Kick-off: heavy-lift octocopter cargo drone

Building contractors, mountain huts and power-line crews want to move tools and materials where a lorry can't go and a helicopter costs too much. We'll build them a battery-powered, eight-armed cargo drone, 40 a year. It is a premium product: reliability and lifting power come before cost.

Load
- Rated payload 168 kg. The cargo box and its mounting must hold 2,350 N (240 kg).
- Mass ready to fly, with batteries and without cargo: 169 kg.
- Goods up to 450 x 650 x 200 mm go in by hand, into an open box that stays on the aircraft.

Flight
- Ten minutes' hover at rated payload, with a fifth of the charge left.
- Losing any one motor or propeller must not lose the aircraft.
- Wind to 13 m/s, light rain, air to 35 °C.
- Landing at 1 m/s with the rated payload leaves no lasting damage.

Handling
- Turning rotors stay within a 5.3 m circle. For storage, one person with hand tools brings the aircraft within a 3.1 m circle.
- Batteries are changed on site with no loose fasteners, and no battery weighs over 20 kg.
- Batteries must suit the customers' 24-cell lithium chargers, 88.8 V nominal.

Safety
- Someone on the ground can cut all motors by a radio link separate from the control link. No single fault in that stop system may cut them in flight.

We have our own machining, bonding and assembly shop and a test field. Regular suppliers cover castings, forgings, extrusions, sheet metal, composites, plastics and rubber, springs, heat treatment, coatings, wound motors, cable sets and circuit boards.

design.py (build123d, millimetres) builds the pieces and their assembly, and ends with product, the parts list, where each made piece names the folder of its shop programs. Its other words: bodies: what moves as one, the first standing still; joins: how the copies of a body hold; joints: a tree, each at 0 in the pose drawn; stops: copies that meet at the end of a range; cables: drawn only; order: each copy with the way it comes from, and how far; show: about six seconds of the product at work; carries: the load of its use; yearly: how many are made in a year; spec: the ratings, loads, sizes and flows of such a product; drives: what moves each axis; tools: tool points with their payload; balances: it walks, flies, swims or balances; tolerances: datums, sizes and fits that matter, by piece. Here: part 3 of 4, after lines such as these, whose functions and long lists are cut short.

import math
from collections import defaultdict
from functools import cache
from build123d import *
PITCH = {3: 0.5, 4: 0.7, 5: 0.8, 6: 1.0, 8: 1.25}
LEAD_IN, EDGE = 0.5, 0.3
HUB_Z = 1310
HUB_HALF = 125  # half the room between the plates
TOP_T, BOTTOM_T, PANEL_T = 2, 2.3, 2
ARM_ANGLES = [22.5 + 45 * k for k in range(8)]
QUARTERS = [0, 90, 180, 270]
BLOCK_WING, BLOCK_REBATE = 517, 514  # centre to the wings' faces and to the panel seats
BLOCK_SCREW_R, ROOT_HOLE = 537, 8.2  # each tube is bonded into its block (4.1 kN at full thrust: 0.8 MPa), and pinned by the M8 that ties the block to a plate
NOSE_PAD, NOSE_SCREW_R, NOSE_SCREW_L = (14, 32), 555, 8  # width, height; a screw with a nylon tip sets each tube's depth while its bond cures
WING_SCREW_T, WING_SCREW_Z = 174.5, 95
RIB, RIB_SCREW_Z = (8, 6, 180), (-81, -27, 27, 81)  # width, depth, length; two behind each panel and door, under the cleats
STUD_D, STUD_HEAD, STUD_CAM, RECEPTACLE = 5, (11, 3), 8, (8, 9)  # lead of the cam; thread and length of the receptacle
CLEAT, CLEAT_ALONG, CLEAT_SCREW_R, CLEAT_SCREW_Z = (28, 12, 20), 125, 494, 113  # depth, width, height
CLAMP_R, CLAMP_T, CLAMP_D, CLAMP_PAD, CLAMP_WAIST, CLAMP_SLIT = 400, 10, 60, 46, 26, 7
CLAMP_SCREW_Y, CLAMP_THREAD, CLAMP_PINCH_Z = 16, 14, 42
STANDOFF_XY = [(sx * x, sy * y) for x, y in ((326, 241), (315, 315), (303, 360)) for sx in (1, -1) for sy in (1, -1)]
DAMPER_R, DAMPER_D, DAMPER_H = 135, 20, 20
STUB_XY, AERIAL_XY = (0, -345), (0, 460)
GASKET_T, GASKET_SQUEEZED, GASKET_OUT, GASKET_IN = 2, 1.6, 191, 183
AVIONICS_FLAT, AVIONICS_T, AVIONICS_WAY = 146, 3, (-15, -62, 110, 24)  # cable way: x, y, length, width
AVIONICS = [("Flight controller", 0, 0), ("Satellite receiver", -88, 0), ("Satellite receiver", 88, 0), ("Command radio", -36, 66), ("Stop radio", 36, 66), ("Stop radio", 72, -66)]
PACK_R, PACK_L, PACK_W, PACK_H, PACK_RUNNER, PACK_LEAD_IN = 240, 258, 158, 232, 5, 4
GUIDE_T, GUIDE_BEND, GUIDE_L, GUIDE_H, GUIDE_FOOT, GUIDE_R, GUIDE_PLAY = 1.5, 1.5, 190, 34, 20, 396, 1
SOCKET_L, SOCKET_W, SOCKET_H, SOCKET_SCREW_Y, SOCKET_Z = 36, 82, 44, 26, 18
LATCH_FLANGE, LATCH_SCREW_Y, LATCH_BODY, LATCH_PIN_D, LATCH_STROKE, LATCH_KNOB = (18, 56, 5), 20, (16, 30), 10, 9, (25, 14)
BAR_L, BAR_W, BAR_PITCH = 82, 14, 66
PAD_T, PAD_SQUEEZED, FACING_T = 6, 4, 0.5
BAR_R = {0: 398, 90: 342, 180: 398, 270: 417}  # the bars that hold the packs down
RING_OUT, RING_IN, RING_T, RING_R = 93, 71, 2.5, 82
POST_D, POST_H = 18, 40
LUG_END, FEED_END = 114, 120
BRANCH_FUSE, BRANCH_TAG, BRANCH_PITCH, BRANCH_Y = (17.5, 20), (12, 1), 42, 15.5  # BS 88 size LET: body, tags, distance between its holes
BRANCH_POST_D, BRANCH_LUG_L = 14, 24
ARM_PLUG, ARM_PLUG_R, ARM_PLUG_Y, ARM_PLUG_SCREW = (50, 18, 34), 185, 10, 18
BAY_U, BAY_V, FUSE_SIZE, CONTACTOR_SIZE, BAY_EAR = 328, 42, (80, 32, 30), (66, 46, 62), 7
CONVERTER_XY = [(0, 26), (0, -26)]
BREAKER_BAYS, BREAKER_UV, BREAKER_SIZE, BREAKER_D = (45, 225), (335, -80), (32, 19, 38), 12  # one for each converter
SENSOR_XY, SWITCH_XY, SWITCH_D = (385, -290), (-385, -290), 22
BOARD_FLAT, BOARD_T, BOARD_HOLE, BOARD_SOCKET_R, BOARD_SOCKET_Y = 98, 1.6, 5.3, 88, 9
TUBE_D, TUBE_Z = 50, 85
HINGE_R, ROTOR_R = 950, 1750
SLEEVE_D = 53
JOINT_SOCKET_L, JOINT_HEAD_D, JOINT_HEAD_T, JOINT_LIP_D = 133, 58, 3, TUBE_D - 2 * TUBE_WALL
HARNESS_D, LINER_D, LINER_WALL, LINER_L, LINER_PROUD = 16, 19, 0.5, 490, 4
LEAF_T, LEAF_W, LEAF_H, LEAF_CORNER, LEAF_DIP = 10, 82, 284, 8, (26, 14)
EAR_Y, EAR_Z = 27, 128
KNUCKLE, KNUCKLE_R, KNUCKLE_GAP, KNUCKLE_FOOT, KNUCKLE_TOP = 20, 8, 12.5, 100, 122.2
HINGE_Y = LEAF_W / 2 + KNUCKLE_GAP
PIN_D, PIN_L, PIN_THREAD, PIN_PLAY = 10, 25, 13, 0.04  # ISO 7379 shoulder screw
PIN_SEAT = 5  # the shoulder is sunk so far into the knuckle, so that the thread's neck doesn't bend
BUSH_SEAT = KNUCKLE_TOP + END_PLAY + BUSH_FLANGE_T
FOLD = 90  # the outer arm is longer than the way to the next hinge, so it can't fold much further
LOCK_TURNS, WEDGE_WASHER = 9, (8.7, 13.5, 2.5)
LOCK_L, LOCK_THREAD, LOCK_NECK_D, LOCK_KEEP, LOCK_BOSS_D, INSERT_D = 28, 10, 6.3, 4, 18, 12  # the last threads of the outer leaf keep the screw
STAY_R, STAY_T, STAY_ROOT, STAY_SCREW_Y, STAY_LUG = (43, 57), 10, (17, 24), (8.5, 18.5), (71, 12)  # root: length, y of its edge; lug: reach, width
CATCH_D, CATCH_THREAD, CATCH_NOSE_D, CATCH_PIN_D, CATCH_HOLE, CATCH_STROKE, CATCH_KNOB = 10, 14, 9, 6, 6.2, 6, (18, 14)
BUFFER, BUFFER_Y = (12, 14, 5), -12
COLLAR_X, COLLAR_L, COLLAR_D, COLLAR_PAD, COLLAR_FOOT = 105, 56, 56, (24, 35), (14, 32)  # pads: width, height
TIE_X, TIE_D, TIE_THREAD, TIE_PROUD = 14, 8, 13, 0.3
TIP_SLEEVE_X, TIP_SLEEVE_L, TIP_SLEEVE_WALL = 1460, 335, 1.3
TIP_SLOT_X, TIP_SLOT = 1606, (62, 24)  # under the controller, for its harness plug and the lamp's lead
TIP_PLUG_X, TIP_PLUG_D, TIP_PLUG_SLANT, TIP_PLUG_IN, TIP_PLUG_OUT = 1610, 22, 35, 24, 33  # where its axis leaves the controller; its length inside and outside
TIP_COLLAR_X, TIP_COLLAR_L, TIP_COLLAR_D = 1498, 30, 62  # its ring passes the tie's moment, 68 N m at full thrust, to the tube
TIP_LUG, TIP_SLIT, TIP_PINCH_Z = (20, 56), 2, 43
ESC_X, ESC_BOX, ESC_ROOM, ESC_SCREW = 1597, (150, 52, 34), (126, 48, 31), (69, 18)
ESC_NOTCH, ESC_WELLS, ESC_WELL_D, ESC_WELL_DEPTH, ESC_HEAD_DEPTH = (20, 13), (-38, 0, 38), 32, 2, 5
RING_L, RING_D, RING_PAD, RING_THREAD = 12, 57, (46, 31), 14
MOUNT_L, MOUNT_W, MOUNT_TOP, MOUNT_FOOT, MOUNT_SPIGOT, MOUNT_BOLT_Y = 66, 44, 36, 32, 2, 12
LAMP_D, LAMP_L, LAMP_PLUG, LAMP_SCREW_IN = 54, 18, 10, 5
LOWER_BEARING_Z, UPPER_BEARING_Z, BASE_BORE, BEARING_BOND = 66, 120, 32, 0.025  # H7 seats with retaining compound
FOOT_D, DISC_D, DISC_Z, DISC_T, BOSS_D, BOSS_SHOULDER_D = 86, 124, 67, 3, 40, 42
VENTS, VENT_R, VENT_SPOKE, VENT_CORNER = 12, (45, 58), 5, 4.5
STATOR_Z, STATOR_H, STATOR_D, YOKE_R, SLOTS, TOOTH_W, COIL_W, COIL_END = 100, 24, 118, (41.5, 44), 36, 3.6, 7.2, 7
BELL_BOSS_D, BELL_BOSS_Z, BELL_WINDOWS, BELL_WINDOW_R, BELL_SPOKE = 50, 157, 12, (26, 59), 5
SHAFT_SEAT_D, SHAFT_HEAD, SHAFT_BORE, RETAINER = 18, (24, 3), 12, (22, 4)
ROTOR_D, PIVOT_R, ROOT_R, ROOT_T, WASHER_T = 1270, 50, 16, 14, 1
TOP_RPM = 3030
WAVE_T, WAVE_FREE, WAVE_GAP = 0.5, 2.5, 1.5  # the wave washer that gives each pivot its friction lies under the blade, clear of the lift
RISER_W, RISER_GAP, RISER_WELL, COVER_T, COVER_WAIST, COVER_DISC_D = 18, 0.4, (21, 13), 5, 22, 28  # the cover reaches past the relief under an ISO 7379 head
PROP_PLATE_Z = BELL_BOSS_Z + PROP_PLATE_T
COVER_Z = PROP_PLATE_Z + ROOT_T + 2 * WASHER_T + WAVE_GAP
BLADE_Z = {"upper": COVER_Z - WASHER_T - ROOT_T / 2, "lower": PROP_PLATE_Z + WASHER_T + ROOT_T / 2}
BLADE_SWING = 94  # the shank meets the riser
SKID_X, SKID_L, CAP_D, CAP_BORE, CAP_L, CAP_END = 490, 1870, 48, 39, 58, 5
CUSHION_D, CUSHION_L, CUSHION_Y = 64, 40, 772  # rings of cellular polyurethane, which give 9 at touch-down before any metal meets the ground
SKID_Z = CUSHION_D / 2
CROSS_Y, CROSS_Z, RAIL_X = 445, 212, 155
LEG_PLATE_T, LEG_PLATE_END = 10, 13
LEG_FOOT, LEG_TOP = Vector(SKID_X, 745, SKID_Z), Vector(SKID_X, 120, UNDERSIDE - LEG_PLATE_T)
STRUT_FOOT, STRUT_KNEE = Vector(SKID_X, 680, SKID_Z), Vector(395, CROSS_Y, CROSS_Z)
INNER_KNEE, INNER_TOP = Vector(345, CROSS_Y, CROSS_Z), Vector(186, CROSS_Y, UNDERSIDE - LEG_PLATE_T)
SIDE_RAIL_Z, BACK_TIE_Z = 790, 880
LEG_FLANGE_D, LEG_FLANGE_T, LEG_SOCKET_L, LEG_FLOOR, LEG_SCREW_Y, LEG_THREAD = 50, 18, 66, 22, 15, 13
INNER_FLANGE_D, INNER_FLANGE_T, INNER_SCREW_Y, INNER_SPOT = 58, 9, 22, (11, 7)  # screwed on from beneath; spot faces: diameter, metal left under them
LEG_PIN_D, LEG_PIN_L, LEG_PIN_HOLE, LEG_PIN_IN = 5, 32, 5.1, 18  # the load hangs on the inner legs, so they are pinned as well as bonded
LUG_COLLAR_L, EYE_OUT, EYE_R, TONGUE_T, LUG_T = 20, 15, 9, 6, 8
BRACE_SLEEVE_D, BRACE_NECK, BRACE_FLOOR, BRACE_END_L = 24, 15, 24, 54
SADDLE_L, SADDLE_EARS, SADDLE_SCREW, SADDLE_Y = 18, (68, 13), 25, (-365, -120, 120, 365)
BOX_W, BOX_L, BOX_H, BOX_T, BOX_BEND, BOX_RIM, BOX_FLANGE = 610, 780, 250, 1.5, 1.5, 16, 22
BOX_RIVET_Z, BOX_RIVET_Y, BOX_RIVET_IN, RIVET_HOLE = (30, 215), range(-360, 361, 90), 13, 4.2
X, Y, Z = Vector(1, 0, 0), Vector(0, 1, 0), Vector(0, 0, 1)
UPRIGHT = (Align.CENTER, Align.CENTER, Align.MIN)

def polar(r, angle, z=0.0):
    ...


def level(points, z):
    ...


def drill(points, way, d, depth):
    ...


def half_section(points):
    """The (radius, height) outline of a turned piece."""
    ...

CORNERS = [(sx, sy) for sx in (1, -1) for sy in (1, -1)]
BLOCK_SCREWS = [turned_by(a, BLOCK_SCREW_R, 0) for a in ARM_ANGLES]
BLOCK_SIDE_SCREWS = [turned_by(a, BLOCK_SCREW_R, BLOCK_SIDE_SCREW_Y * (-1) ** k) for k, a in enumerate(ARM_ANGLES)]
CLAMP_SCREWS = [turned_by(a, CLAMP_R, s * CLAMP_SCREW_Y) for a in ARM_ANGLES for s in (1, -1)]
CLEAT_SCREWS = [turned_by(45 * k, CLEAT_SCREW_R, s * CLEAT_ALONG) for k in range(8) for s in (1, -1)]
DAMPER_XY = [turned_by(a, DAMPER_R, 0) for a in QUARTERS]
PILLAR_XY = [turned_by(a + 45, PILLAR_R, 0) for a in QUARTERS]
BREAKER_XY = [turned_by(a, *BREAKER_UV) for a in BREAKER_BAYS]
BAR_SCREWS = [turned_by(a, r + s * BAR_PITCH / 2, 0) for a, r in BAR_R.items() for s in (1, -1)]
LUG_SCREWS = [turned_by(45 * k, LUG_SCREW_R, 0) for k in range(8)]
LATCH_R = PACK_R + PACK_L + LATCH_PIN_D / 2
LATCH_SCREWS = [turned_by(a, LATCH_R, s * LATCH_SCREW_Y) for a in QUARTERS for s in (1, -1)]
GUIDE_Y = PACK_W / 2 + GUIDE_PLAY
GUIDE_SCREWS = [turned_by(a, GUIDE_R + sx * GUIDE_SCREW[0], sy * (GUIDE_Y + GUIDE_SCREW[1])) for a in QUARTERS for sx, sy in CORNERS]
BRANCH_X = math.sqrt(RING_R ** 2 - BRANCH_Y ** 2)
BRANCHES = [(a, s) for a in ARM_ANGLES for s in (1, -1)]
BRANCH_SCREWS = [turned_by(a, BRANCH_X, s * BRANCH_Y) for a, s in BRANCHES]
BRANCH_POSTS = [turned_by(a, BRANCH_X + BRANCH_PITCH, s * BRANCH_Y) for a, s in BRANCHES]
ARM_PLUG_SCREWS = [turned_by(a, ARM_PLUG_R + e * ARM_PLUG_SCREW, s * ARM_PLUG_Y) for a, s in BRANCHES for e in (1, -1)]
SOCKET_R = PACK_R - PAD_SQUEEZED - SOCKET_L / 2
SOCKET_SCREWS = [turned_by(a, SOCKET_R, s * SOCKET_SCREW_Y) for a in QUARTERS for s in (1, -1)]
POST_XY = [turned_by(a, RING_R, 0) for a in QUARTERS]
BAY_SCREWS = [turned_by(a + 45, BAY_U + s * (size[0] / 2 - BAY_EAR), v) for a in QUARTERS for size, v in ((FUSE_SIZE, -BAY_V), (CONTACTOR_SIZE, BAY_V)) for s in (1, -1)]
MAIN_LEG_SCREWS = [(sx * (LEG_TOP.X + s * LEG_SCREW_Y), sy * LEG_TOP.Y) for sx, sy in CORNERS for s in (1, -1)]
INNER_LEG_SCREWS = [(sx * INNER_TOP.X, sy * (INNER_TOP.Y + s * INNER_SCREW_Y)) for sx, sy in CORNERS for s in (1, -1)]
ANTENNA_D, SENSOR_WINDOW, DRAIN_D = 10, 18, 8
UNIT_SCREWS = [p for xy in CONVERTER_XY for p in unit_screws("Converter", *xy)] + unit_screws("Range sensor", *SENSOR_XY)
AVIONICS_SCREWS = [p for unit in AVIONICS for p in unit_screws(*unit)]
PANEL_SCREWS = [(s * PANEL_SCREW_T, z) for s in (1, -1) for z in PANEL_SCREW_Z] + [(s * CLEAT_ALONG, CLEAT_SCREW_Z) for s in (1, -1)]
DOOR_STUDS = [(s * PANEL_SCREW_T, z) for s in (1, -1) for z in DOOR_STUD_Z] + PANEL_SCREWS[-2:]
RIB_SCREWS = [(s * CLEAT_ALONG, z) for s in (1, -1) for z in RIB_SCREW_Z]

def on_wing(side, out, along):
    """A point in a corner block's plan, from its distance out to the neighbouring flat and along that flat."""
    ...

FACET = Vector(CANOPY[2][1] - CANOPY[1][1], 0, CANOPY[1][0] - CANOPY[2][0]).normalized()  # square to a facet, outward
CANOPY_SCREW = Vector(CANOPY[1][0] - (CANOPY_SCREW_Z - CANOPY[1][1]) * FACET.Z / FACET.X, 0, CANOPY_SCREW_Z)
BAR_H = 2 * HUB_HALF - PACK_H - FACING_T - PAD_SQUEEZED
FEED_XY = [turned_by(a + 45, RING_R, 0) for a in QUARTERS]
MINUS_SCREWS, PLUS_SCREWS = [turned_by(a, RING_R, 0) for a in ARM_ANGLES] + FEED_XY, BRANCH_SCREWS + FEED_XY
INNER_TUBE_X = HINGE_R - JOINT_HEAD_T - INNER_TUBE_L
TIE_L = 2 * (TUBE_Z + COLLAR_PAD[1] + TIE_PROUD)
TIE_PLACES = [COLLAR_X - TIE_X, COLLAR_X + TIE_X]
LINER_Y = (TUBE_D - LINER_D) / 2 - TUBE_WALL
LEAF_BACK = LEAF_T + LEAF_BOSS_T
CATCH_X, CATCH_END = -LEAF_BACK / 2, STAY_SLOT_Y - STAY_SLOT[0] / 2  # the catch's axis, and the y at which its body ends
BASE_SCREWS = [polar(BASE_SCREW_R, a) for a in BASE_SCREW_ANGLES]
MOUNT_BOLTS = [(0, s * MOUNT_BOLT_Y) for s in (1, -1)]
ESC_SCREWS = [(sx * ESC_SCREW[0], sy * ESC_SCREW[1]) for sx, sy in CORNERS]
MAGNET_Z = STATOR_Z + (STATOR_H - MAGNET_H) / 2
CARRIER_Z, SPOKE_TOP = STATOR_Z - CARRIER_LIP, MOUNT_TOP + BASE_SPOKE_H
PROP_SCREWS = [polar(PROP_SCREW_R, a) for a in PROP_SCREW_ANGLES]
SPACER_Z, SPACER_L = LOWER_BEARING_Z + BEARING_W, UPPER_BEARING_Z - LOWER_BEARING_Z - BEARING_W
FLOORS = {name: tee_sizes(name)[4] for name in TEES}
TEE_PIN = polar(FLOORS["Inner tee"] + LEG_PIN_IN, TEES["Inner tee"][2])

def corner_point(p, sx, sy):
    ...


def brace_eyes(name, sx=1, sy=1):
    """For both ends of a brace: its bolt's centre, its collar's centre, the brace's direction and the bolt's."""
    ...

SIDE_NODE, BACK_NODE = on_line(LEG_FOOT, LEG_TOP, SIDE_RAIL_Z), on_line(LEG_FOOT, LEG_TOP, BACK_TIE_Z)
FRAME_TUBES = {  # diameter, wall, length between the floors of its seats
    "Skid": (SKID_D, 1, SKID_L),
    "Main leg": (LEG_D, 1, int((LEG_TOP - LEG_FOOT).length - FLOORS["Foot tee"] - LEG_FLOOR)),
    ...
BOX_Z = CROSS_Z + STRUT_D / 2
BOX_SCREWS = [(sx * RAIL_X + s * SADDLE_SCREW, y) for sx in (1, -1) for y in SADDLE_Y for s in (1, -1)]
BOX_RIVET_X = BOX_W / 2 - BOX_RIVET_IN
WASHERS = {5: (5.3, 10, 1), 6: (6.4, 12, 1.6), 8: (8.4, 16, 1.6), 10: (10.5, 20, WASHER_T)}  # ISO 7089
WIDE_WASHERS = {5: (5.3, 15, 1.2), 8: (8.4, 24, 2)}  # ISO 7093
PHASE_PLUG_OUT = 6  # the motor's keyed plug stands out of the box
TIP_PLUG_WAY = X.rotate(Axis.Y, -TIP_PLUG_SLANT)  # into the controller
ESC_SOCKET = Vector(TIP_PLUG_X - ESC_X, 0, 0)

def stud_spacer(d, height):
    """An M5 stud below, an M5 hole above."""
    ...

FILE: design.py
BRANCH_POST_H = 2 * (POST_H + RING_T)


@cache
def make_fuse_post():
    return stud_spacer(BRANCH_POST_D, BRANCH_POST_H)


@cache
def make_damper():
    return stud_spacer(DAMPER_D, DAMPER_H)


LUG_PALM, POWER_D, FEED_D, SIGNAL_D, PHASE_D, PHASE_PITCH = 2, 6.5, 12, 4, 5.5, 6


def cable_lug(palm, hole, width, height, length):
    with BuildPart() as lug:
        with Locations((-palm / 2, 0, 0)):
            Box(length + palm / 2, palm, LUG_PALM, align=(Align.MIN, Align.CENTER, Align.MIN))
        with BuildSketch(Plane.YZ.offset(length)):
            RectangleRounded(width, height, height / 2 - 1, align=(Align.CENTER, Align.MIN))
        extrude(amount=palm - 2 - length)
        drill([(0, 0, 0)], Z, hole, LUG_PALM)
    return lug.part


@cache
def make_twin_lug():
    return cable_lug(16, 6.4, 20, 10, LUG_END - RING_R)


@cache
def make_feed_lug():
    return cable_lug(16, 6.4, 17, 16, FEED_END - RING_R)


@cache
def make_branch_lug():
    return cable_lug(11, 5.3, 9, 9, BRANCH_LUG_L)


NECK_L = 10  # the thread of a panel-mounted part
ANTENNA_NECK = [(0, -NECK_L), (ANTENNA_D / 2, -NECK_L), (ANTENNA_D / 2, 0)]


@cache
def make_stub_antenna():
    with BuildPart() as antenna:
        revolve(half_section(ANTENNA_NECK + [(13, 0), (13, 6), (9, 8), (9, 38), (7, 42), (0, 42)]), Axis.Z)
    return antenna.part


@cache
def make_blade_aerial():
    with BuildPart() as aerial:
        revolve(half_section(ANTENNA_NECK + [(0, 0)]), Axis.Z)
        with BuildSketch():
            SlotOverall(70, 24, rotation=90)
        extrude(amount=8)
        with BuildSketch(Plane.YZ):
            with BuildLine():
                Polyline((-26, 8), (26, 8), (30, 84), (8, 84), close=True)
            make_face()
        extrude(amount=8, both=True)
        fillet(aerial.edges().filter_by(Axis.X).group_by(Axis.Z)[-1], 7)
    return aerial.part


@cache
def make_panel_nut(d):
    with BuildPart() as nut:
        with BuildSketch():
            RegularPolygon(d / 2 + 3, 6, major_radius=False)
            Circle(d / 2, mode=Mode.SUBTRACT)
        extrude(amount=4)
    return nut.part


@cache
def make_breaker():  # its lever is drawn fixed
    with BuildPart() as breaker:
        Box(*BREAKER_SIZE, align=UPRIGHT)
        revolve(half_section([(0, -NECK_L - 14), (3, -NECK_L - 13), (2, -NECK_L), (BREAKER_D / 2, -NECK_L), (BREAKER_D / 2, 0), (0, 0)]), Axis.Z)
    return breaker.part


SWITCH_L = 42


@cache
def make_stop_button():  # its head is drawn fixed
    with BuildPart() as button:
        revolve(half_section([(0, -SWITCH_L), (SWITCH_D / 2, -SWITCH_L), (SWITCH_D / 2, 0), (15, 0), (15, 5), (9, 5), (9, 12), (20, 12), (20, 18), (14, 24), (0, 25)]), Axis.Z)
    return button.part


# ================================================================ where each copy goes, and in which order
PLACES, BODIES = defaultdict(list), defaultdict(list, frame=[])
JOINS, JOINTS, STOPS, DRIVES, CABLES = [], [], [], [], []


def at(origin, z=Z, x=None):
    return Location(Plane(Vector(origin), x_dir=x, z_dir=z))


def rounded(v):
    return [round(c, 4) for c in v]


class Bench:
    """Steps of assembly, given in the coordinates of a frame."""

    def __init__(self, frame=Location(), body="frame", steps=None):
        self.frame, self.body, self.steps = frame, body, [] if steps is None else steps

    def point(self, p):
        return rounded((self.frame * Pos(Vector(p))).position)

    def way(self, v):
        return rounded((self.frame * Pos(Vector(v).normalized())).position - self.frame.position)

    def moved(self, frame=Location(), body=None):
        return Bench(self.frame * frame, body or self.body, self.steps)

    def aside(self, frame=Location(), body=None):
        return Bench(self.frame * frame, body or self.body)

    def copy(self, piece, place):
        PLACES[piece].append(self.frame * place)
        BODIES[self.body].append(f"{piece}-{len(PLACES[piece])}")
        return BODIES[self.body][-1]

    def step(self, names, way=None, travel=0):
        self.steps.append({"put": names, "from": self.way(way), "travel": travel} if travel else {"put": names})
        return names

    def reached_by(self, *moves):
        """The way of the last step goes on outward by these moves."""
        step = self.steps[-1]
        first = Vector(step.pop("from")) * step.pop("travel")
        step["path"] = [rounded(first), *[rounded(Vector(self.way(move)) * move.length) for move in moves]]

    def put_all(self, piece, places, way=None, travel=0, join=None):
        names = self.step([self.copy(piece, place) for place in places], way, travel)
        JOINS.extend([name, *join] for name in names if join)
        return names

    def put(self, piece, place=Location(), way=None, travel=0, join=None):
        return self.put_all(piece, [place], way, travel, join)[0]

    def screws(self, piece, points, way, travel=0):
        return self.put_all(piece, [at(p, way) for p in points], way, travel or int(piece.rpartition("x")[2]) + 3)

    def washered(self, size, piece, points, way, wide=False):
        self.screws(f"{'Wide washer' if wide else 'Washer'} M{size}", points, way, 5)
        return self.screws(piece, [Vector(p) + way * (WIDE_WASHERS if wide else WASHERS)[size][2] for p in points], way)

    def unit(self, fixed, moving, body, place, way, travel):
        """The fixed and the moving part of a bought unit; the second goes with that body."""
        return self.step([self.copy(fixed, place), self.moved(body=body).copy(moving, place)], way, travel)

    def fit(self, group, name, way, travel):
        self.steps.append({"group": name, "steps": group.steps})
        self.step(["@" + name], way, travel)

    def cable(self, d, colour, *stations):
        """stations: (point, direction), or (point, direction, body)."""
        CABLES.append({"d": d, "finish": f"{colour} rubber", "through": [[s[2] if len(s) > 2 else self.body, self.point(s[0]), self.way(s[1])] for s in stations]})


def tee_place(point, run, branch):
    return at(point, run.cross(branch), run)


def mid_tube(name, a, b, floor_a, floor_b, x=None):
    way = (b - a).normalized()
    return at(a + way * (floor_a + ((b - a).length - floor_a - floor_b - FRAME_TUBES[name][2]) / 2), way, x)


# ---------------------------------------------------------------- landing frame
def collar_place(eye, centre, _, bolt):
    return at(centre, (eye - centre).cross(bolt), eye - centre)


def build_leg(name, foot, top, run, tee_name, socket, fittings):
    """A leg with its tee, what slides onto it, and its socket. Gives the group and its copies by piece."""
    group, up = Bench(), (top - foot).normalized()
    made = {tee_name: group.put(tee_name, tee_place(foot, run, up))}
    leg = group.put(name, mid_tube(name, foot, top, FLOORS[tee_name], LEG_FLOOR, run.cross(up)), up, 45, (made[tee_name], "glue"))
    for piece, place in sorted(fittings, key=lambda f: f[1].position.Z):
        made[piece] = group.put(piece, place, up, round((top - place.position).length) + 30, (leg, "glue"))
    made[socket] = group.put(socket, at(top, -up, -Z + up * up.Z), up, 50, (leg, "glue"))
    return group, made


def build_side(sx):
    """One skid with its two main legs and struts. Gives the group, its knee tees and its tee for the back tie."""
    side, label = Bench(), "right" if sx > 0 else "left"
    skid = side.put("Skid", at((sx * SKID_X, -SKID_L / 2, SKID_Z), Y))
    knees, back_tee, rail = {}, None, None
    for sy in (-1, 1):
        foot, knee = corner_point(STRUT_FOOT, sx, sy), corner_point(STRUT_KNEE, sx, sy)
        side.put("Skid collar", collar_place(*brace_eyes("Skid brace", sx, sy)[1]), sy * Y, 900, (skid, "glue"))
        strut = Bench()
        lower = strut.put("Strut tee", tee_place(foot, -sy * Y, knee - foot))
        piece = strut.put("Strut", mid_tube("Strut", foot, knee, FLOORS["Strut tee"], FLOORS["Knee tee"]), knee - foot, 45, (lower, "glue"))
        knees[sy] = strut.put("Knee tee", tee_place(knee, sx * X, foot - knee), knee - foot, 45, (piece, "glue"))
        side.fit(strut, f"{label} strut {sy}", sy * Y, 340)
        foot, top = corner_point(LEG_FOOT, sx, sy), corner_point(LEG_TOP, sx, sy)
        fittings = [("Leg collar", collar_place(*brace_eyes(name, sx, sy)[0])) for name in ("Knee brace", "Skid brace")]
        fittings.append(("Side tee", tee_place(corner_point(SIDE_NODE, sx, sy), top - foot, -sy * Y)))
        fittings.append(("Leg collar", collar_place(*brace_eyes("Top brace", sx, sy)[0])) if sy < 0 else ("Square tee", tee_place(corner_point(BACK_NODE, sx, sy), top - foot, -sx * X)))
        leg, made = build_leg("Main leg", foot, top, -sy * Y, "Foot tee", "Main socket", fittings)
        side.fit(leg, f"{label} main leg {sy}", sy * Y, 260)
        rail = rail or side.put("Side rail", mid_tube("Side rail", corner_point(SIDE_NODE, sx, -1), corner_point(SIDE_NODE, sx, 1), *[FLOORS["Side tee"]] * 2), Y, 45)
        JOINS.extend([[lower, skid, "glue"], [made["Foot tee"], skid, "glue"], [made["Side tee"], rail, "glue"]])
        back_tee = made.get("Square tee")
        side.put("Skid cushion", at((sx * SKID_X, sy * CUSHION_Y, SKID_Z), sy * Y), sy * Y, 170, (skid, "press"))
        side.put("Skid cap", at((sx * SKID_X, sy * SKID_L / 2, SKID_Z), sy * Y), sy * Y, 60, (skid, "press"))
    return side, knees, back_tee


def build_box(main):
    box = Bench(Pos(0, 0, BOX_Z))
    box.put("Box body")
    for sx in (1, -1):
        box.put("Box side", at((sx * BOX_W / 2, 0, 0), -sx * X, -sx * Y), sx * X, 30)
    box.screws("Rivet", [(sx * BOX_RIVET_X, y, 0) for sx in (1, -1) for y in BOX_RIVET_Y], -Z, 8)
    for sy in (1, -1):
        box.screws("Rivet", [(sx * BOX_RIVET_X, sy * BOX_L / 2, z) for sx in (1, -1) for z in BOX_RIVET_Z], sy * Y, 8)
    main.fit(box, "box", Z, 30)
    main.washered(8, "Cap screw M8x16", level(BOX_SCREWS, BOX_Z + BOX_T), Z)


def build_landing_frame(main):
    bars = {-1: main.put("Cross bar", at((-FRAME_TUBES["Cross bar"][2] / 2, -CROSS_Y, CROSS_Z), X))}
    rails = {}
    for sx in (1, -1):
        front = main.put("Square tee", tee_place(Vector(sx * RAIL_X, -CROSS_Y, CROSS_Z), X, Y), sx * X, 320, (bars[-1], "glue"))
        rails[sx] = main.put("Box rail", at((sx * RAIL_X, -FRAME_TUBES["Box rail"][2] / 2, CROSS_Z), Y), Y, 45, (front, "glue"))
        main.put_all("Rail saddle", [at((sx * RAIL_X, y, CROSS_Z), -sx * Y, sx * X) for y in SADDLE_Y], -Z, 30, (rails[sx], "glue"))
    rear = Bench()
    bars[1] = rear.put("Cross bar", at((-FRAME_TUBES["Cross bar"][2] / 2, CROSS_Y, CROSS_Z), X))
    for sx in (1, -1):
        JOINS.append([rear.put("Square tee", tee_place(Vector(sx * RAIL_X, CROSS_Y, CROSS_Z), X, -Y), sx * X, 320, (bars[1], "glue")), rails[sx], "glue"])
    main.fit(rear, "rear cross bar", Y, 45)
    build_box(main)
    tie = None
    for sx in (1, -1):
        for sy in (-1, 1):
            fittings = [("Inner collar", collar_place(*brace_eyes(name, sx, sy)[1])) for name in ("Knee brace", "Top brace")[:1 + (sy > 0)]]
            knee, top = corner_point(INNER_KNEE, sx, sy), corner_point(INNER_TOP, sx, sy)
            leg, made = build_leg("Inner leg", knee, top, -sx * X, "Inner tee", "Inner socket", fittings)
            up = (top - knee).normalized()
            for sleeve, point in (("Inner tee", knee + up * TEE_PIN.length), ("Inner socket", top - up * (LEG_FLOOR + LEG_PIN_IN))):
                leg.put("Leg pin", at(point - Y * LEG_PIN_L / 2, Y), Y, LEG_PIN_L + 3, (made[sleeve], "glue"))
            main.fit(leg, f"inner leg {sx} {sy}", sx * X, 130)
            JOINS.append([made["Inner tee"], bars[sy], "glue"])
        side, knees, back_tee = build_side(sx)
        main.fit(side, f"side {sx}", sx * X, 80)
        tie = tie or main.put("Back tie", at((-FRAME_TUBES["Back tie"][2] / 2, BACK_NODE.Y, BACK_TIE_Z), X), -X, 45)
        JOINS.extend([[back_tee, tie, "glue"], *[[knees[sy], bars[sy], "glue"] for sy in (1, -1)]])
        for sy in (1, -1):
            main.put("Tube plug", at((sx * FRAME_TUBES["Cross bar"][2] / 2, sy * CROSS_Y, CROSS_Z), sx * X), sx * X, 16, (bars[sy], "press"))
    for name, sx, sy in [(name, sx, sy) for name in ("Knee brace", "Skid brace", "Top brace") for sx, sy in CORNERS if name != "Top brace" or sy < 0]:
        brace, eyes = Bench(), brace_eyes(name, sx, sy)
        piece = brace.put(name, mid_tube(name, eyes[0][0], eyes[1][0], BRACE_FLOOR, BRACE_FLOOR))
        for eye, _, way, bolt in eyes:
            brace.put("Brace end", at(eye, way, bolt.cross(way)), -way, 35, (piece, "glue"))
        main.fit(brace, f"{name} {sx} {sy}", eyes[0][3] + eyes[1][3], 40)
        if name == "Top brace":
            main.reached_by(eyes[0][2] * 950)
        for eye, _, _, bolt in eyes:
            main.screws("Cap screw M6x14", [eye + bolt * TONGUE_T / 2], bolt)


# ---------------------------------------------------------------- arms
STOREYS = {"upper": Pos(0, 0, TUBE_Z), "lower": Rot(180, 0, 0) * Pos(0, 0, TUBE_Z)}
LAMP_X = TIP_SLEEVE_X + TIP_SLEEVE_L


def build_half_arm(bench, side):
    """A leaf with its sockets, tubes, collars and ties. Gives the leaf and the tubes."""
    piece = bench.put("Outer leaf" if side > 0 else "Inner leaf", Pos(HINGE_R, 0, 0))
    tubes, collars, collar_x = [], [], HINGE_R + side * COLLAR_X
    for s in (1, -1):
        if side > 0:
            bench.put("Hinge bush", at((HINGE_R, HINGE_Y, s * BUSH_SEAT), s * Z), -s * Z, 22, (piece, "press"))
        else:
            bench.put("Thread insert", at((HINGE_R, -EAR_Y, s * EAR_Z), -X), -X, LEAF_T + 3)
        socket = bench.put("Joint socket", at((HINGE_R, 0, s * TUBE_Z), side * X, Z), -side * X, 140, (piece, "glue"))
        start = HINGE_R + JOINT_HEAD_T if side > 0 else INNER_TUBE_X
        tubes.append(bench.put("Outer tube" if side > 0 else "Inner tube", at((start, 0, s * TUBE_Z), X, Z), side * X, 135, (socket, "glue")))
        bench.put("Harness grommet" if side > 0 else "Tube grommet", at((HINGE_R + side * LEAD_IN, 0, s * TUBE_Z), side * X), -side * X, 10, (socket, "glue"))
        collars.append(bench.put("Tie collar", at((collar_x, 0, s * TUBE_Z), s * Z, s * X), side * X, 540, (socket, "glue")))
        if side < 0:
            bench.put("Root insert", at((BLOCK_SCREW_R, 0, s * TUBE_Z), X, Z), -X, 165, (tubes[-1], "glue"))
            bench.put("Harness liner", at((start - LINER_PROUD, LINER_Y, s * TUBE_Z), X), -X, LINER_L + 3, (tubes[-1], "glue"))
    ties = [(collar_x + s * TIE_X, 0) for s in (1, -1)]
    rods = bench.put_all("Tie rod", [Pos(*p) for p in ties], Z, TIE_L + 3)
    JOINS.extend([rod, collar, "glue"] for rod in rods for collar in collars)
    for s in (1, -1):
        bench.washered(5, "Cap screw M5x12", level(ties, s * TIE_L / 2), s * Z)
    return piece, tubes


def build_motor(motor, rotor_body):
    """Each bearing is pressed on by its inner ring while the outer one slides in its seat, where the spring sets the preload before the bond cures.
    Gives the stator and the magnet ring."""
    base = motor.put("Motor base")
    motor.put("Grommet", Pos(0, 0, DISC_Z), Z, 10, (base, "glue"))
    carrier = motor.put("Stator carrier", Pos(0, 0, CARRIER_Z), Z, 40, (base, "glue"))
    stator, _ = motor.step([motor.copy(piece, Pos(0, 0, STATOR_Z)) for piece in ("Stator core", "Stator winding")], Z, 60)
    rotor, turning = motor.aside(body=rotor_body), motor.moved(body=rotor_body)
    bell = rotor.put("Motor bell", Rot(0, 0, 90))
    ring = rotor.put("Magnet ring", Pos(0, 0, MAGNET_Z), -Z, 60, (bell, "glue"))
    shaft = rotor.put("Motor shaft", Location(), Z, 95, (bell, "press"))
    bearings = [rotor.moved(body=motor.body).unit("Bearing outer", "Bearing inner", rotor_body, Pos(0, 0, UPPER_BEARING_Z), -Z, 70)]
    rotor.put("Bearing spacer", Pos(0, 0, SPACER_Z), -Z, 60)
    motor.fit(rotor, rotor_body + " bell", Z, 80)
    motor.put("Preload spring", Pos(0, 0, SPACER_Z), -Z, 50)
    bearings.append(motor.unit("Bearing outer", "Bearing inner", rotor_body, Pos(0, 0, LOWER_BEARING_Z), -Z, 50))
    JOINS.extend([[stator, carrier, "glue"], *[join for outer, inner in bearings for join in ([outer, base, "glue"], [inner, shaft, "press"])]])
    turning.put("Retainer", at((0, 0, LOWER_BEARING_Z), -Z), -Z, 50)
    turning.screws("Cap screw M6x16", [(0, 0, LOWER_BEARING_Z - RETAINER[1])], -Z, 55)
    return stator, ring


def build_propeller(prop, storey):
    """The blades lie square to the arm, each between two nylon washers. A wave washer presses them upward, as the lift does: against the cover of an
    upper propeller, and against the hub of a lower one."""
    hub = prop.put("Propeller hub", Pos(0, 0, BELL_BOSS_Z), Z, 10)
    prop.screws("Cap screw M5x20", [p + Z * PROP_PLATE_Z for p in PROP_SCREWS], Z)
    pivots, upper, blade_z = [(s * PIVOT_R, 0) for s in (1, -1)], storey == "upper", BLADE_Z[storey]
    if upper:
        prop.screws("Wave washer", level(pivots, PROP_PLATE_Z), Z, 20)
    hub_washers = prop.screws("Blade washer", level(pivots, blade_z - ROOT_T / 2 - WASHER_T), Z, 20)
    up, blades = Z if upper else -Z, []
    for k, s in ((1, 1), (2, -1)):
        swinging = prop.aside(at((s * PIVOT_R, 0, blade_z), up, s * X), f"{prop.body} blade {k}")
        blades.append(swinging.put(f"{storey.title()} blade"))
        swinging.put("Blade bush", Location(), -Z, 20, (blades[-1], "press"))
        prop.fit(swinging, swinging.body, Z, 20)
    cover_washers = prop.screws("Blade washer", level(pivots, blade_z + ROOT_T / 2), Z, 10)
    if not upper:
        prop.screws("Wave washer", level(pivots, COVER_Z - WAVE_GAP), Z, 10)
    prop.put("Propeller cover", Pos(0, 0, COVER_Z), Z, 10)
    prop.screws("Bright screw M6x14", [(0, 0, COVER_Z + COVER_T)], Z)
    prop.screws("Shoulder screw", level(pivots, COVER_Z + COVER_T), Z, PIN_L + PIN_THREAD + 3)
    for k, pivot, piece, washer in zip((1, 2), pivots, blades, hub_washers if upper else cover_washers):
        name = f"{prop.body} blade {k}"
        JOINTS.append({"name": name, "type": "hinge", "on": prop.body, "moves": name, "at": prop.point((*pivot, blade_z)), "axis": [0, 0, 1],
                       "range": [-BLADE_SWING, BLADE_SWING], "holds_by": [washer, piece]})
        STOPS.extend({"joint": name, "at": s * BLADE_SWING, "between": [piece, hub]} for s in (1, -1))


def build_tip(outer, tubes, n):
    sleeves = [outer.put("Tip sleeve", storey * Pos(TIP_SLEEVE_X, 0, 0), X, 100, (piece, "glue")) for storey, piece in zip(STOREYS.values(), tubes)]
    tie = outer.put("Tip tie", Pos(TIP_COLLAR_X, 0, 0), X, 320)
    outer.screws("Cap screw M6x20", [(TIP_COLLAR_X, TIP_LUG[0] / 2, s * (TUBE_Z + TIP_PINCH_Z)) for s in (1, -1)], Y)
    for storey, sleeve in zip(STOREYS.values(), sleeves):
        JOINS.append([tie, sleeve, "clamp"])
        for s in (-1, 1):
            outer.moved(storey).put("Box ring", Pos(ESC_X + s * ESC_SCREW[0], 0, 0), X, 280, (sleeve, "glue"))
    mounts = outer.aside(Pos(ROTOR_R, 0, 0))
    column = mounts.put("Motor column")
    for name, sleeve in zip(("lower", "upper"), sleeves[::-1]):
        JOINS.append([mounts.moved(STOREYS[name]).put("Motor mount", Location(), Z, 10, (column, "glue")), sleeve, "glue"])
        if name == "lower":
            mounts.put_all("Column rod", [Pos(*p) for p in MOUNT_BOLTS], Z, 110)
    outer.fit(mounts, f"mounts {n}", X, 85)
    for storey in STOREYS.values():
        outer.moved(storey).screws("Cap screw M5x80", [(ROTOR_R, y, MOUNT_TOP + MOUNT_SPIGOT) for _, y in MOUNT_BOLTS], Z)
    for name, storey in STOREYS.items():
        tip, rotor = outer.moved(storey), f"{name} rotor {n}"
        box = tip.aside(Pos(ESC_X, 0, RING_PAD[1]))
        box.put("Speed controller", Location(), -Z, 35, (box.put("Controller box"), "glue"))
        box.put("Harness plug", at(ESC_SOCKET - TIP_PLUG_WAY * TIP_PLUG_OUT, TIP_PLUG_WAY), -TIP_PLUG_WAY, 45)
        tip.fit(box, rotor + " controller", TIP_PLUG_WAY, 50)  # the harness is fed through the slot first, and the plug follows it in line
        tip.screws("Cap screw M4x35", [(ESC_X + x, y, RING_PAD[1] + ESC_BOX[2] - ESC_HEAD_DEPTH) for x, y in ESC_SCREWS], Z)
        tip.put("Lamp", at((LAMP_X, 0, 0), X, Y), X, 15)
        tip.screws("Button screw M3x8", [(LAMP_X - LAMP_SCREW_IN, SLEEVE_D / 2, 0)], Y)
        motor = tip.aside(Pos(ROTOR_R, 0, 0))
        by = build_motor(motor.moved(), rotor)
        tip.fit(motor, rotor + " motor", Z, 10)
        tip.screws("Cap screw M5x25", [p + Vector(ROTOR_R, 0, SPOKE_TOP) for p in BASE_SCREWS], Z, 140)
        JOINTS.append({"name": rotor, "type": "hinge", "on": outer.body, "moves": rotor, "at": tip.point((ROTOR_R, 0, BLADE_Z[name])), "axis": [0, 0, -1 if name == "upper" else 1]})
        DRIVES.append({"joint": rotor, "by": list(by), "rated": 18, "peak": 30, "speed": TOP_RPM * 6, "brake": False})


def stowed_blades(n):
    """All four blades of an arm, laid back along it."""
    return {f"{storey} rotor {n} blade {k}": 90 * hand * s for storey, hand in zip(STOREYS, (1, -1)) for k, s in ((1, 1), (2, -1))}


def build_plunger(bench, name, piece, place, way, travel, stroke):
    """A bought index plunger, which is pulled back along way against its own spring. Gives its pin."""
    body, pin = bench.unit(f"{piece} body", f"{piece} pin", name, place, way, travel)
    JOINTS.append({"name": name, "type": "slide", "on": bench.body, "moves": name, "at": bench.point(place.position), "axis": bench.way(way), "range": [0, stroke], "holds_by": [body, pin]})
    STOPS.extend({"joint": name, "at": end, "between": [pin, body]} for end in (0, stroke))
    return pin

def build_outer_arm(arm, inner_leaf, n):
    outer = arm.aside(body=f"arm {n}")
    outer_leaf, tubes = build_half_arm(outer, 1)
    build_tip(outer, tubes, n)
    arm.fit(outer, f"outer arm {n}", X, 40)
    fold, released = arm.moved(Pos(HINGE_R, 0, 0)), {f"catch {n}": CATCH_STROKE, **stowed_blades(n)}
    for s, name in ((1, f"top lock {n}"), (-1, f"bottom lock {n}")):
        fold.screws("Shoulder screw", [(0, HINGE_Y, s * (KNUCKLE_TOP - PIN_SEAT + PIN_L))], s * Z, PIN_L + PIN_THREAD + 3)
        head, lock = Vector(LEAF_BACK, -EAR_Y, s * EAR_Z), fold.moved(body=name)
        lock.screws("Wedge washer", [head], X, 5)
        lock.screws("Lock screw", [head + X * WEDGE_WASHER[2]], X, LOCK_L + 3)
        released[name] = LOCK_TURNS * 360
        JOINTS.append({"name": name, "type": "screw", "on": "frame", "moves": name, "at": fold.point(head), "axis": fold.way(X), "pitch": PITCH[8], "range": [0, released[name]],
                       "comes_out": True})  # out of the insert only: screw and washer stay captive in the outer leaf
    swinging = fold.moved(body=outer.body)
    stay = swinging.put("Fold stay", Location(), -X, 20)
    swinging.reached_by(Y * 60)
    swinging.screws("Cap screw M5x20", [(LEAF_T, y, 0) for y in STAY_SCREW_Y], X)
    buffer = fold.put("Fold buffer", at((-LEAF_BACK, BUFFER_Y, 0), -X, Y), -X, 5, (inner_leaf, "glue"))
    pin = build_plunger(fold, f"catch {n}", "Catch", at((CATCH_X, CATCH_END, 0), Y), -Y, 50, CATCH_STROKE)
    JOINTS.append({"name": f"fold {n}", "type": "hinge", "on": "frame", "moves": outer.body, "at": fold.point((0, HINGE_Y, 0)), "axis": [0, 0, 1], "range": [0, FOLD],
                   "after": released, "holds_by": [pin, stay]})
    STOPS.extend({"joint": f"fold {n}", "at": end, "between": pair} for end, pair in ((0, [outer_leaf, inner_leaf]), (FOLD, [stay, buffer])))


# ---------------------------------------------------------------- hub
FLOOR, BELOW, ABOVE = -HUB_HALF, -HUB_HALF - BOTTOM_T, HUB_HALF + TOP_T
MINUS_Z = FLOOR + POST_H
PLUS_Z = MINUS_Z + RING_T + POST_H
BRANCH_LUG_Z, BOARD_Z = PLUS_Z + RING_T + BRANCH_TAG[1], PLUS_Z + RING_T + POST_H
AVIONICS_Z = ABOVE + DAMPER_H + AVIONICS_T


def build_pack_bays(hub):
    """Gives the latches' pins."""
    hub.put_all("Pack guide", [Rot(0, 0, a) * at((GUIDE_R, s * GUIDE_Y, FLOOR), s * Y, -s * X) for a in QUARTERS for s in (1, -1)], Z, 20)
    hub.screws("Button screw M5x12", level(GUIDE_SCREWS, FLOOR + GUIDE_T), Z)
    pins = []
    for k, a in enumerate(QUARTERS, 1):
        bay = hub.moved(Rot(0, 0, a))
        socket = bay.put("Pack socket", Pos(SOCKET_R, 0, FLOOR), Z, 20)
        bay.put("Pack pad", at((PACK_R - PAD_SQUEEZED, 0, FLOOR + SOCKET_H - BAR_W / 2), X, Y), X, 10, (socket, "glue"))
        pins.append(build_plunger(bay, f"pack latch {k}", "Latch", Pos(LATCH_R, 0, BELOW), -Z, 20, LATCH_STROKE))
    hub.screws("Button screw M5x16", level(LATCH_SCREWS, FLOOR), Z)
    hub.screws("Lock nut M5", level(GUIDE_SCREWS, BELOW) + level(LATCH_SCREWS, BELOW - LATCH_FLANGE[2]), -Z, 10)
    return pins


def build_busbar(hub, piece, z):
    """The minus ring takes a twin lug for each arm, the plus ring a fuse for each motor."""
    ring, top = hub.aside(), z + RING_T
    ring.put(piece, Pos(0, 0, z))
    ring.put_all("Feed lug", [Rot(0, 0, a + 45) * Pos(RING_R, 0, top) for a in QUARTERS], Z, 20)
    if piece == "Busbar":
        ring.put_all("Twin lug", [Rot(0, 0, a) * Pos(RING_R, 0, top) for a in ARM_ANGLES], Z, 20)
        heads = level(MINUS_SCREWS, top + LUG_PALM)
    else:
        ring.put_all("Branch fuse", [Rot(0, 0, a) * Pos(BRANCH_X, s * BRANCH_Y, top) for a, s in BRANCHES], Z, 20)
        heads = level(BRANCH_SCREWS, top + BRANCH_TAG[1]) + level(FEED_XY, top + LUG_PALM)
    ring.screws("Button screw M6x12", heads, Z)
    ring.screws("Lock nut M6", [(x, y, z) for x, y, _ in heads], -Z, 10)
    hub.fit(ring, piece.lower(), Z, 50)
    hub.screws("Insulator", level(POST_XY, top), Z, 15)


def build_supply(hub):
    hub.put_all("Fuse", [Rot(0, 0, a + 45) * Pos(BAY_U, -BAY_V, FLOOR) for a in QUARTERS], Z, 20)
    hub.put_all("Contactor", [Rot(0, 0, a + 45) * Pos(BAY_U, BAY_V, FLOOR) for a in QUARTERS], Z, 20)
    hub.screws("Button screw M5x12", level(SOCKET_SCREWS + BAY_SCREWS, BELOW), -Z)
    for name, places in (("Converter", CONVERTER_XY), ("Range sensor", [SENSOR_XY])):
        hub.put_all(name, [Pos(x, y, FLOOR) for x, y in places], Z, 20)
    hub.put_all("Arm plug", [Rot(0, 0, a) * Pos(ARM_PLUG_R, s * ARM_PLUG_Y, FLOOR) for a, s in BRANCHES], Z, 20)
    hub.screws("Button screw M3x10", level(UNIT_SCREWS + ARM_PLUG_SCREWS, BELOW), -Z)
    hub.put("Stop button", at((*SWITCH_XY, BELOW), -Z), -Z, SWITCH_L + 5)
    hub.put("Button nut", Pos(*SWITCH_XY, FLOOR), Z, SWITCH_L)
    hub.put_all("Breaker", [Rot(0, 0, a) * Pos(*BREAKER_UV, FLOOR) for a in BREAKER_BAYS], Z, 30)
    hub.screws("Breaker nut", level(BREAKER_XY, BELOW), -Z, 30)
    hub.screws("Insulator", level(POST_XY, FLOOR), Z, 15)
    build_busbar(hub, "Busbar", MINUS_Z)
    hub.screws("Fuse post", level(BRANCH_POSTS, FLOOR), Z, 15)
    hub.screws("Lock nut M5", level(POST_XY + BRANCH_POSTS, BELOW), -Z, 10)
    build_busbar(hub, "Fuse busbar", PLUS_Z)
    hub.put_all("Branch lug", [Rot(0, 0, a) * Pos(BRANCH_X + BRANCH_PITCH, s * BRANCH_Y, BRANCH_LUG_Z) for a, s in BRANCHES], Z, 20)
    hub.screws("Button screw M5x10", level(BRANCH_POSTS, BRANCH_LUG_Z + LUG_PALM), Z)
    hub.put("Safety board", Pos(0, 0, BOARD_Z), Z, 20)
    hub.screws("Button screw M5x10", level(POST_XY, BOARD_Z + BOARD_T), Z)


def build_top(hub):
    top = hub.aside()
    top.put("Top plate", Pos(0, 0, HUB_HALF))
    for a, r in BAR_R.items():
        underside = Rot(0, 0, a) * Pos(r, 0, HUB_HALF - BAR_H)
        bar, pad_place = top.put("Pack bar", underside, -Z, 10), underside * Pos(0, 0, -PAD_SQUEEZED)
        foam = top.put("Pack pad", pad_place, -Z, 10, (bar, "glue"))
        top.put("Pad facing", pad_place * Pos(0, 0, -FACING_T), -Z, 10, (foam, "glue"))
    top.washered(5, "Cap screw M5x12", level(BAR_SCREWS, ABOVE), Z, wide=True)
    for piece, turn in (("Door cleat", 0), ("Panel cleat", 45)):
        top.put_all(piece, [Rot(0, 0, a + turn) * Pos(0, s * CLEAT_ALONG, 0) for a in QUARTERS for s in (1, -1)], -Z, 10)
    top.screws("Cap screw M5x16", level(CLEAT_SCREWS, ABOVE), Z)
    top.put_all("Canopy lug", [Rot(0, 0, 45 * k) * Pos(0, 0, ABOVE) for k in range(8)], Z, 10)
    top.screws("Cap screw M4x10", level(LUG_SCREWS, HUB_HALF), -Z)
    top.put("Stub antenna", Pos(*STUB_XY, ABOVE), Z, 15)
    top.put("Blade aerial", Pos(*AERIAL_XY, ABOVE), Z, 15)
    top.screws("Antenna nut", level([STUB_XY, AERIAL_XY], HUB_HALF), -Z, 12)
    hub.fit(top, "top", Z, 60)
    hub.washered(8, "Cap screw M8x80", level(BLOCK_SCREWS, ABOVE), Z, wide=True)
    hub.washered(5, "Cap screw M5x12", level(BLOCK_SIDE_SCREWS, ABOVE), Z)
    hub.screws("Button screw M5x12", level(CLAMP_SCREWS + PILLAR_XY, ABOVE), Z)
    hub.washered(5, "Cap screw M5x16", level(STANDOFF_XY, ABOVE), Z, wide=True)
    hub.screws("Damper", level(DAMPER_XY, ABOVE), Z, 15)
    tray = hub.aside()
    tray.put("Avionics tray", Pos(0, 0, AVIONICS_Z - AVIONICS_T))
    for name, x, y in AVIONICS:
        tray.put(name, Pos(x, y, AVIONICS_Z), Z, 10)
    tray.screws("Button screw M3x10", level(AVIONICS_SCREWS, AVIONICS_Z - AVIONICS_T), -Z)
    hub.fit(tray, "avionics", Z, 40)
    hub.screws("Button screw M5x10", level(DAMPER_XY, AVIONICS_Z), Z)
    hub.put("Canopy gasket", Pos(0, 0, ABOVE), Z, 70)
    hub.put("Canopy", Pos(0, 0, ABOVE + GASKET_SQUEEZED), Z, 70)
    for k in range(8):
        hub.moved(Rot(0, 0, 45 * k)).screws("Button screw M3x8", [CANOPY_SCREW + Z * (ABOVE + GASKET_SQUEEZED)], FACET)


def root_frame(n):
    """Of an arm's block and clamp, with -y toward the pack beside it."""
    return Rot(0, 0, ARM_ANGLES[n - 1]) * Rot(0 if n % 2 else 180, 0, 0)


def build_leg_plates(floor):
    """Each plate is turned over for the mirrored corners. The inner ones share their screws with four of the clamps."""
    for piece, top in (("Leg plate", LEG_TOP), ("Inner plate", INNER_TOP)):
        floor.put_all(piece, [at((sx * top.X, sy * top.Y, BELOW - LEG_PLATE_T * (sx == sy)), sx * sy * Z, sx * X) for sx, sy in CORNERS], -Z, 10)
    floor.washered(5, "Cap screw M5x25", level([(x, y) for x, y in CLAMP_SCREWS if abs(y) > abs(x)], BELOW - LEG_PLATE_T), -Z)


def build_inner_arm(hub, clamp, n):
    """The block is bonded to the tubes in a jig, and goes in with them. The pinch screws are driven across the empty pack bay. Gives the inner leaf."""
    arm, root = hub.moved(Rot(0, 0, ARM_ANGLES[n - 1])), hub.moved(root_frame(n))
    inner = arm.aside()
    piece, tubes = build_half_arm(inner, -1)
    block = inner.put("Corner block", Rot(0 if n % 2 else 180, 0, 0), -X, 185)
    for s in (1, -1):
        inner.screws("Nose screw", [(NOSE_SCREW_R, 0, s * (TUBE_Z + TUBE_D / 2 + NOSE_SCREW_L))], s * Z, 20)
    arm.fit(inner, f"inner arm {n}", X, 185)
    JOINS.extend(join for held in tubes for join in ([block, held, "glue"], [clamp, held, "clamp"]))
    root.screws("Cap screw M5x25", [(CLAMP_R, -CLAMP_WAIST / 2, s * CLAMP_PINCH_Z) for s in (1, -1)], -Y)
    arm.washered(8, "Cap screw M8x90", [(BLOCK_SCREW_R, 0, BELOW - LEG_PLATE_T)], -Z)
    for s in (1, -1):
        arm.screws("Bright button screw M3x5", [on_wing(s, BLOCK_WING, WING_SCREW_T) + Z * z * WING_SCREW_Z for z in (1, -1)], polar(1, s * 22.5))
    return piece


def build_panel(flat, piece, angle):
    ribbed = flat.aside()
    ribbed.put(piece, at((BLOCK_REBATE, 0, 0), X, Y))
    ribbed.put_all("Panel rib", [at((BLOCK_REBATE - RIB[1] / 2, s * CLEAT_ALONG, 0), Z, -Y) for s in (1, -1)], -X, 10)
    ribbed.screws("Cap screw M4x8", [(BLOCK_REBATE + PANEL_T, *p) for p in RIB_SCREWS], X)
    flat.fit(ribbed, f"{piece.lower()} {angle}", X, 15)


def build_flats(hub, latch_pins):
    for a, pin in zip(QUARTERS, latch_pins):
        bay, flat = hub.moved(Rot(0, 0, a)), hub.moved(Rot(0, 0, a + 45))
        build_panel(flat, "Side panel", a)
        flat.screws("Cap screw M4x10", [(BLOCK_REBATE + PANEL_T, *p) for p in PANEL_SCREWS], X)
        bay.put_all("Receptacle", [at((BLOCK_REBATE, *p), -X) for p in DOOR_STUDS], X, RECEPTACLE[1] + 3)
        bay.put("Battery pack", Pos(PACK_R, 0, FLOOR), X, 310)
        bay.steps[-1]["aside"] = {pin: [0, 0, -LATCH_STROKE]}
        build_panel(bay, "Pack door", a)
        bay.screws("Door stud", [(BLOCK_REBATE + PANEL_T, *p) for p in DOOR_STUDS], X, RECEPTACLE[1] + 3)


def build_drone():
    """The hub is set on the landing frame with its inner arms in. The inner legs' screws are reached from beneath, and the main legs' through the pack doors."""
    main = Bench()
    build_landing_frame(main)
    hub, numbers = main.moved(Pos(0, 0, HUB_Z)), range(1, len(ARM_ANGLES) + 1)
    arms = [hub.moved(Rot(0, 0, a)) for a in ARM_ANGLES]
    floor = hub.aside()
    floor.put("Bottom plate", Pos(0, 0, BELOW))
    latch_pins = build_pack_bays(floor)
    build_supply(floor)
    floor.put_all("Standoff", [Pos(x, y, 0) for x, y in STANDOFF_XY + PILLAR_XY + DAMPER_XY], Z, 20)
    clamps = floor.put_all("Inner clamp", [root_frame(n) * Pos(CLAMP_R, 0, 0) * Rot(0, 0, 180) for n in numbers], Z, 20)
    floor.screws("Button screw M5x12", level(STANDOFF_XY + PILLAR_XY + DAMPER_XY + [(x, y) for x, y in CLAMP_SCREWS if abs(x) > abs(y)], BELOW), -Z)
    build_leg_plates(floor)
    leaves = {n: build_inner_arm(floor, clamps[n - 1], n) for n in numbers}
    hub.fit(floor, "hub floor", Z, 80)
    hub.washered(6, "Cap screw M6x25", level(MAIN_LEG_SCREWS, FLOOR), Z)
    hub.screws("Cap screw M6x16", level(INNER_LEG_SCREWS, BELOW - LEG_PLATE_T - INNER_SPOT[1]), -Z)
    build_top(hub)
    for n, arm in enumerate(arms, 1):
        build_outer_arm(arm, leaves[n], n)
    build_flats(hub, latch_pins)
    for n, arm in enumerate(arms, 1):
        for name, storey in STOREYS.items():
            build_propeller(arm.moved(storey * Pos(ROTOR_R, 0, 0) * Rot(0, 0, 90), f"{name} rotor {n}"), name)
    return main.steps


# ================================================================ wiring
# Rails: 88.8 V from four 24-cell packs, each through a 300 A fuse and a 500 A contactor with pre-charge onto the busbars (50 mm2, plus and minus side by
#   side so that the compasses don't feel them; 210 A each in hover at 409 kg, 480 A for seconds). Two separate 12 V channels: each has a 5 A converter, fed
#   from behind one fuse through a 2 A breaker that is also its master switch, and on the safety board a fuse each for flight controller, stop radio and coils.
# Packs: each reports cell volts, amperes and temperature on a lead of its own, through the safety board to the flight controller. The same lead carries the
#   interlock loop in its contactor's coil supply: pulling a pack opens the contactor, and it stays open until the next pack is checked and armed.
# Motors: each has a 125 A fuse on the plus busbar, a keyed arm plug, and a braided harness (8 AWG pair and a screened throttle pair; 52 A in hover, 120 A peak)
#   that plugs into its 150 A controller; its contacts snap into the arm plug once it is pulled through. Three 10 AWG phase leads plug into the controller,
#   which also feeds the lamp. Every throttle line is a PWM output of its own, behind a resistor. There are no brakes and no encoders.
# Stop: in each channel one contact of the stop button and the relay of one stop radio carry the coil current. Either channel alone keeps the contactors in,
#   and a stop opens both; the flight controller reads both, and proves each before take-off. Each contactor has its own fuse and transistor, and holds itself
#   by its auxiliary contact. It closes only when the pilot arms it by radio from outside the rotors, and the packs are within 1 V of each other.
#   The flight controller drops each one singly (a hot pack), or all on disarming, by a line that must stay high for half a second; its reset drops none.
# Flight controller: 12 V from both channels; satellite receivers, command radio and range sensor on its own current-limited ports.
CHANNEL_PLUGS = {"converter": (62, 0), "stop button": (36, -10), "stop radio": (36, 10), "supply": (0, 18), "control": (0, 34), "throttle": (0, 50)}  # in each half of the safety board
QUARTER_PLUGS = {"contactor": (42, 52), "pack": (62, 20)}  # in each quarter
HALVES = [0, 180]
BOARD_TOP, PLUG_TOP = BOARD_Z + BOARD_T, FLOOR + ARM_PLUG[2]
HARNESS_X, HARNESS_BEND = ARM_PLUG_R + 10, 54


def arch(a, b, top):
    """Stations from one upright socket over to another."""
    a, b = Vector(a), Vector(b)
    way = Vector(b.X - a.X, b.Y - a.Y).normalized()
    return [(a, Z), (Vector((a.X + b.X) / 2, (a.Y + b.Y) / 2, top), way), (b, -Z)]


def wire_arm(arm, n):
    """Each harness slides in its liner; its bow in the hub gives the 84 that the fold takes up."""
    moving, away = f"arm {n}", 1 if n % 2 else -1  # away from the pack
    tail, lamp_x = Vector(TIP_PLUG_X, 0, RING_PAD[1]) - TIP_PLUG_WAY * TIP_PLUG_OUT, TIP_SLOT_X + TIP_SLOT[0] / 2 - 4
    for s, storey in zip((1, -1), STOREYS.values()):
        side, z, bend = -s * away, s * TUBE_Z, HARNESS_BEND
        y, tail_x, throttle_x = side * ARM_PLUG_Y, ARM_PLUG_R - 15, ARM_PLUG_R - 5
        arm.cable(POWER_D, "red", ((BRANCH_X + BRANCH_PITCH + BRANCH_LUG_L, side * BRANCH_Y, BRANCH_LUG_Z + 4.5), X), ((tail_x, y, BRANCH_LUG_Z - 20), -Z), ((tail_x, y, PLUG_TOP), -Z))
        arm.cable(POWER_D, "black", ((LUG_END, side * 4, MINUS_Z + RING_T + 5), X), ((LUG_END + 16, side * 4.5, MINUS_Z + RING_T + 1), X - Z / 2), ((ARM_PLUG_R - ARM_PLUG[0] / 2, y, PLUG_TOP - 7), X - Z / 4))
        arm.cable(SIGNAL_D, "grey", ((BOARD_SOCKET_R, side * BOARD_SOCKET_Y, BOARD_TOP), Z), ((BOARD_SOCKET_R + 35, y, BOARD_TOP + 35), X), ((throttle_x, y, BOARD_Z - 25), -Z), ((throttle_x, y, PLUG_TOP), -Z))
        crown = TUBE_Z + 20 if s > 0 else 2 * bend - TUBE_Z
        bow = [((HARNESS_X, y, PLUG_TOP), Z), ((HARNESS_X, y, crown - bend), Z), ((HARNESS_X + bend, away * ARM_PLUG_Y, crown), X)]
        if s < 0:
            bow += [((HARNESS_X + 2 * bend, away * ARM_PLUG_Y, crown - bend), -Z)]
        liner_x = INNER_TUBE_X - LINER_PROUD
        arm.cable(HARNESS_D, "black", *bow, ((HARNESS_X + 3 * bend, LINER_Y, z), X), ((liner_x, LINER_Y, z), X), ((liner_x + LINER_L, LINER_Y, z), X), ((HINGE_R - LEAF_T, 0, z), X),
                  ((HINGE_R + LEAF_T, 0, z), X, moving), *[((HINGE_R + x, LINER_Y, z), X, moving) for x in TIE_PLACES], ((TIP_COLLAR_X, 0, z), X, moving),
                  ((tail.X - 40, 0, z), X, moving), ((tail.X, 0, s * (TUBE_Z + tail.Z)), (TIP_PLUG_WAY.X, 0, s * TIP_PLUG_WAY.Z), moving))
        tip = arm.moved(storey, moving)
        tip.cable(2.5, "black", ((lamp_x, 0, RING_PAD[1]), -Z), ((lamp_x, 0, 20), -Z), ((lamp_x + 20, 0, 0), X), ((LAMP_X - LAMP_PLUG, 0, 0), X))
        coil_x, low = ROTOR_R - sum(VENT_R) / 2, RING_PAD[1] + ESC_NOTCH[1] / 2
        for y in (-PHASE_PITCH, 0, PHASE_PITCH):
            tip.cable(PHASE_D, "black", ((ESC_X + ESC_BOX[0] / 2 + PHASE_PLUG_OUT, y, low), X), ((coil_x, y, low + 20.5), Z), ((coil_x, y, STATOR_Z - COIL_END - 2), Z))


def wire_pack(quarter):
    """Plus and minus leave the socket together, and part only for the length of fuse and contactor."""
    bay, low, top = quarter.moved(Rot(0, 0, 45)), FLOOR + 15, FLOOR + SOCKET_H
    fuse_end, contactor_end = BAY_U + FUSE_SIZE[0] / 2, BAY_U + CONTACTOR_SIZE[0] / 2

    def from_socket(x):
        stations = [((x, 0, top), Z), ((x, 40, top + 40), Y), ((x, 105, top + 25), Y - Z * 0.4)]
        return [(Vector(p).rotate(Axis.Z, -45), way.rotate(Axis.Z, -45)) for p, way in stations]

    bay.cable(FEED_D, "red", *from_socket(SOCKET_R + 8), ((BAY_U - FUSE_SIZE[0] / 2, -BAY_V, low), X - Z * 0.2))
    bay.cable(FEED_D, "red", ((fuse_end, -BAY_V, low), X), ((fuse_end + BAY_V, 0, low), Y), ((fuse_end, BAY_V, low), -X), ((contactor_end, BAY_V, low), -X))
    bay.cable(FEED_D, "red", ((BAY_U - CONTACTOR_SIZE[0] / 2, BAY_V, FLOOR + 48), -X), ((190, 6, FLOOR + 75), -X + Z * 0.3 - Y * 0.2), ((FEED_END, 0, PLUS_Z + RING_T + 8), -X))
    bay.cable(FEED_D, "black", *from_socket(SOCKET_R - 8), ((235, -42, FLOOR + 58), Y - Z * 0.2), ((192, 0, FLOOR + 52), -X), ((FEED_END, 0, MINUS_Z + RING_T + 8), -X))
    quarter.cable(4, "blue", *arch(Vector(BAY_U, BAY_V, FLOOR + CONTACTOR_SIZE[2]).rotate(Axis.Z, 45), (*QUARTER_PLUGS["contactor"], BOARD_TOP), 60))
    x, y = QUARTER_PLUGS["pack"]
    quarter.cable(4, "green", ((SOCKET_R - SOCKET_L / 2, y, FLOOR + 30), -X), ((170, y, FLOOR + 60), Z), *arch((170, y, BOARD_TOP), (x, y, BOARD_TOP), BOARD_TOP + 54))
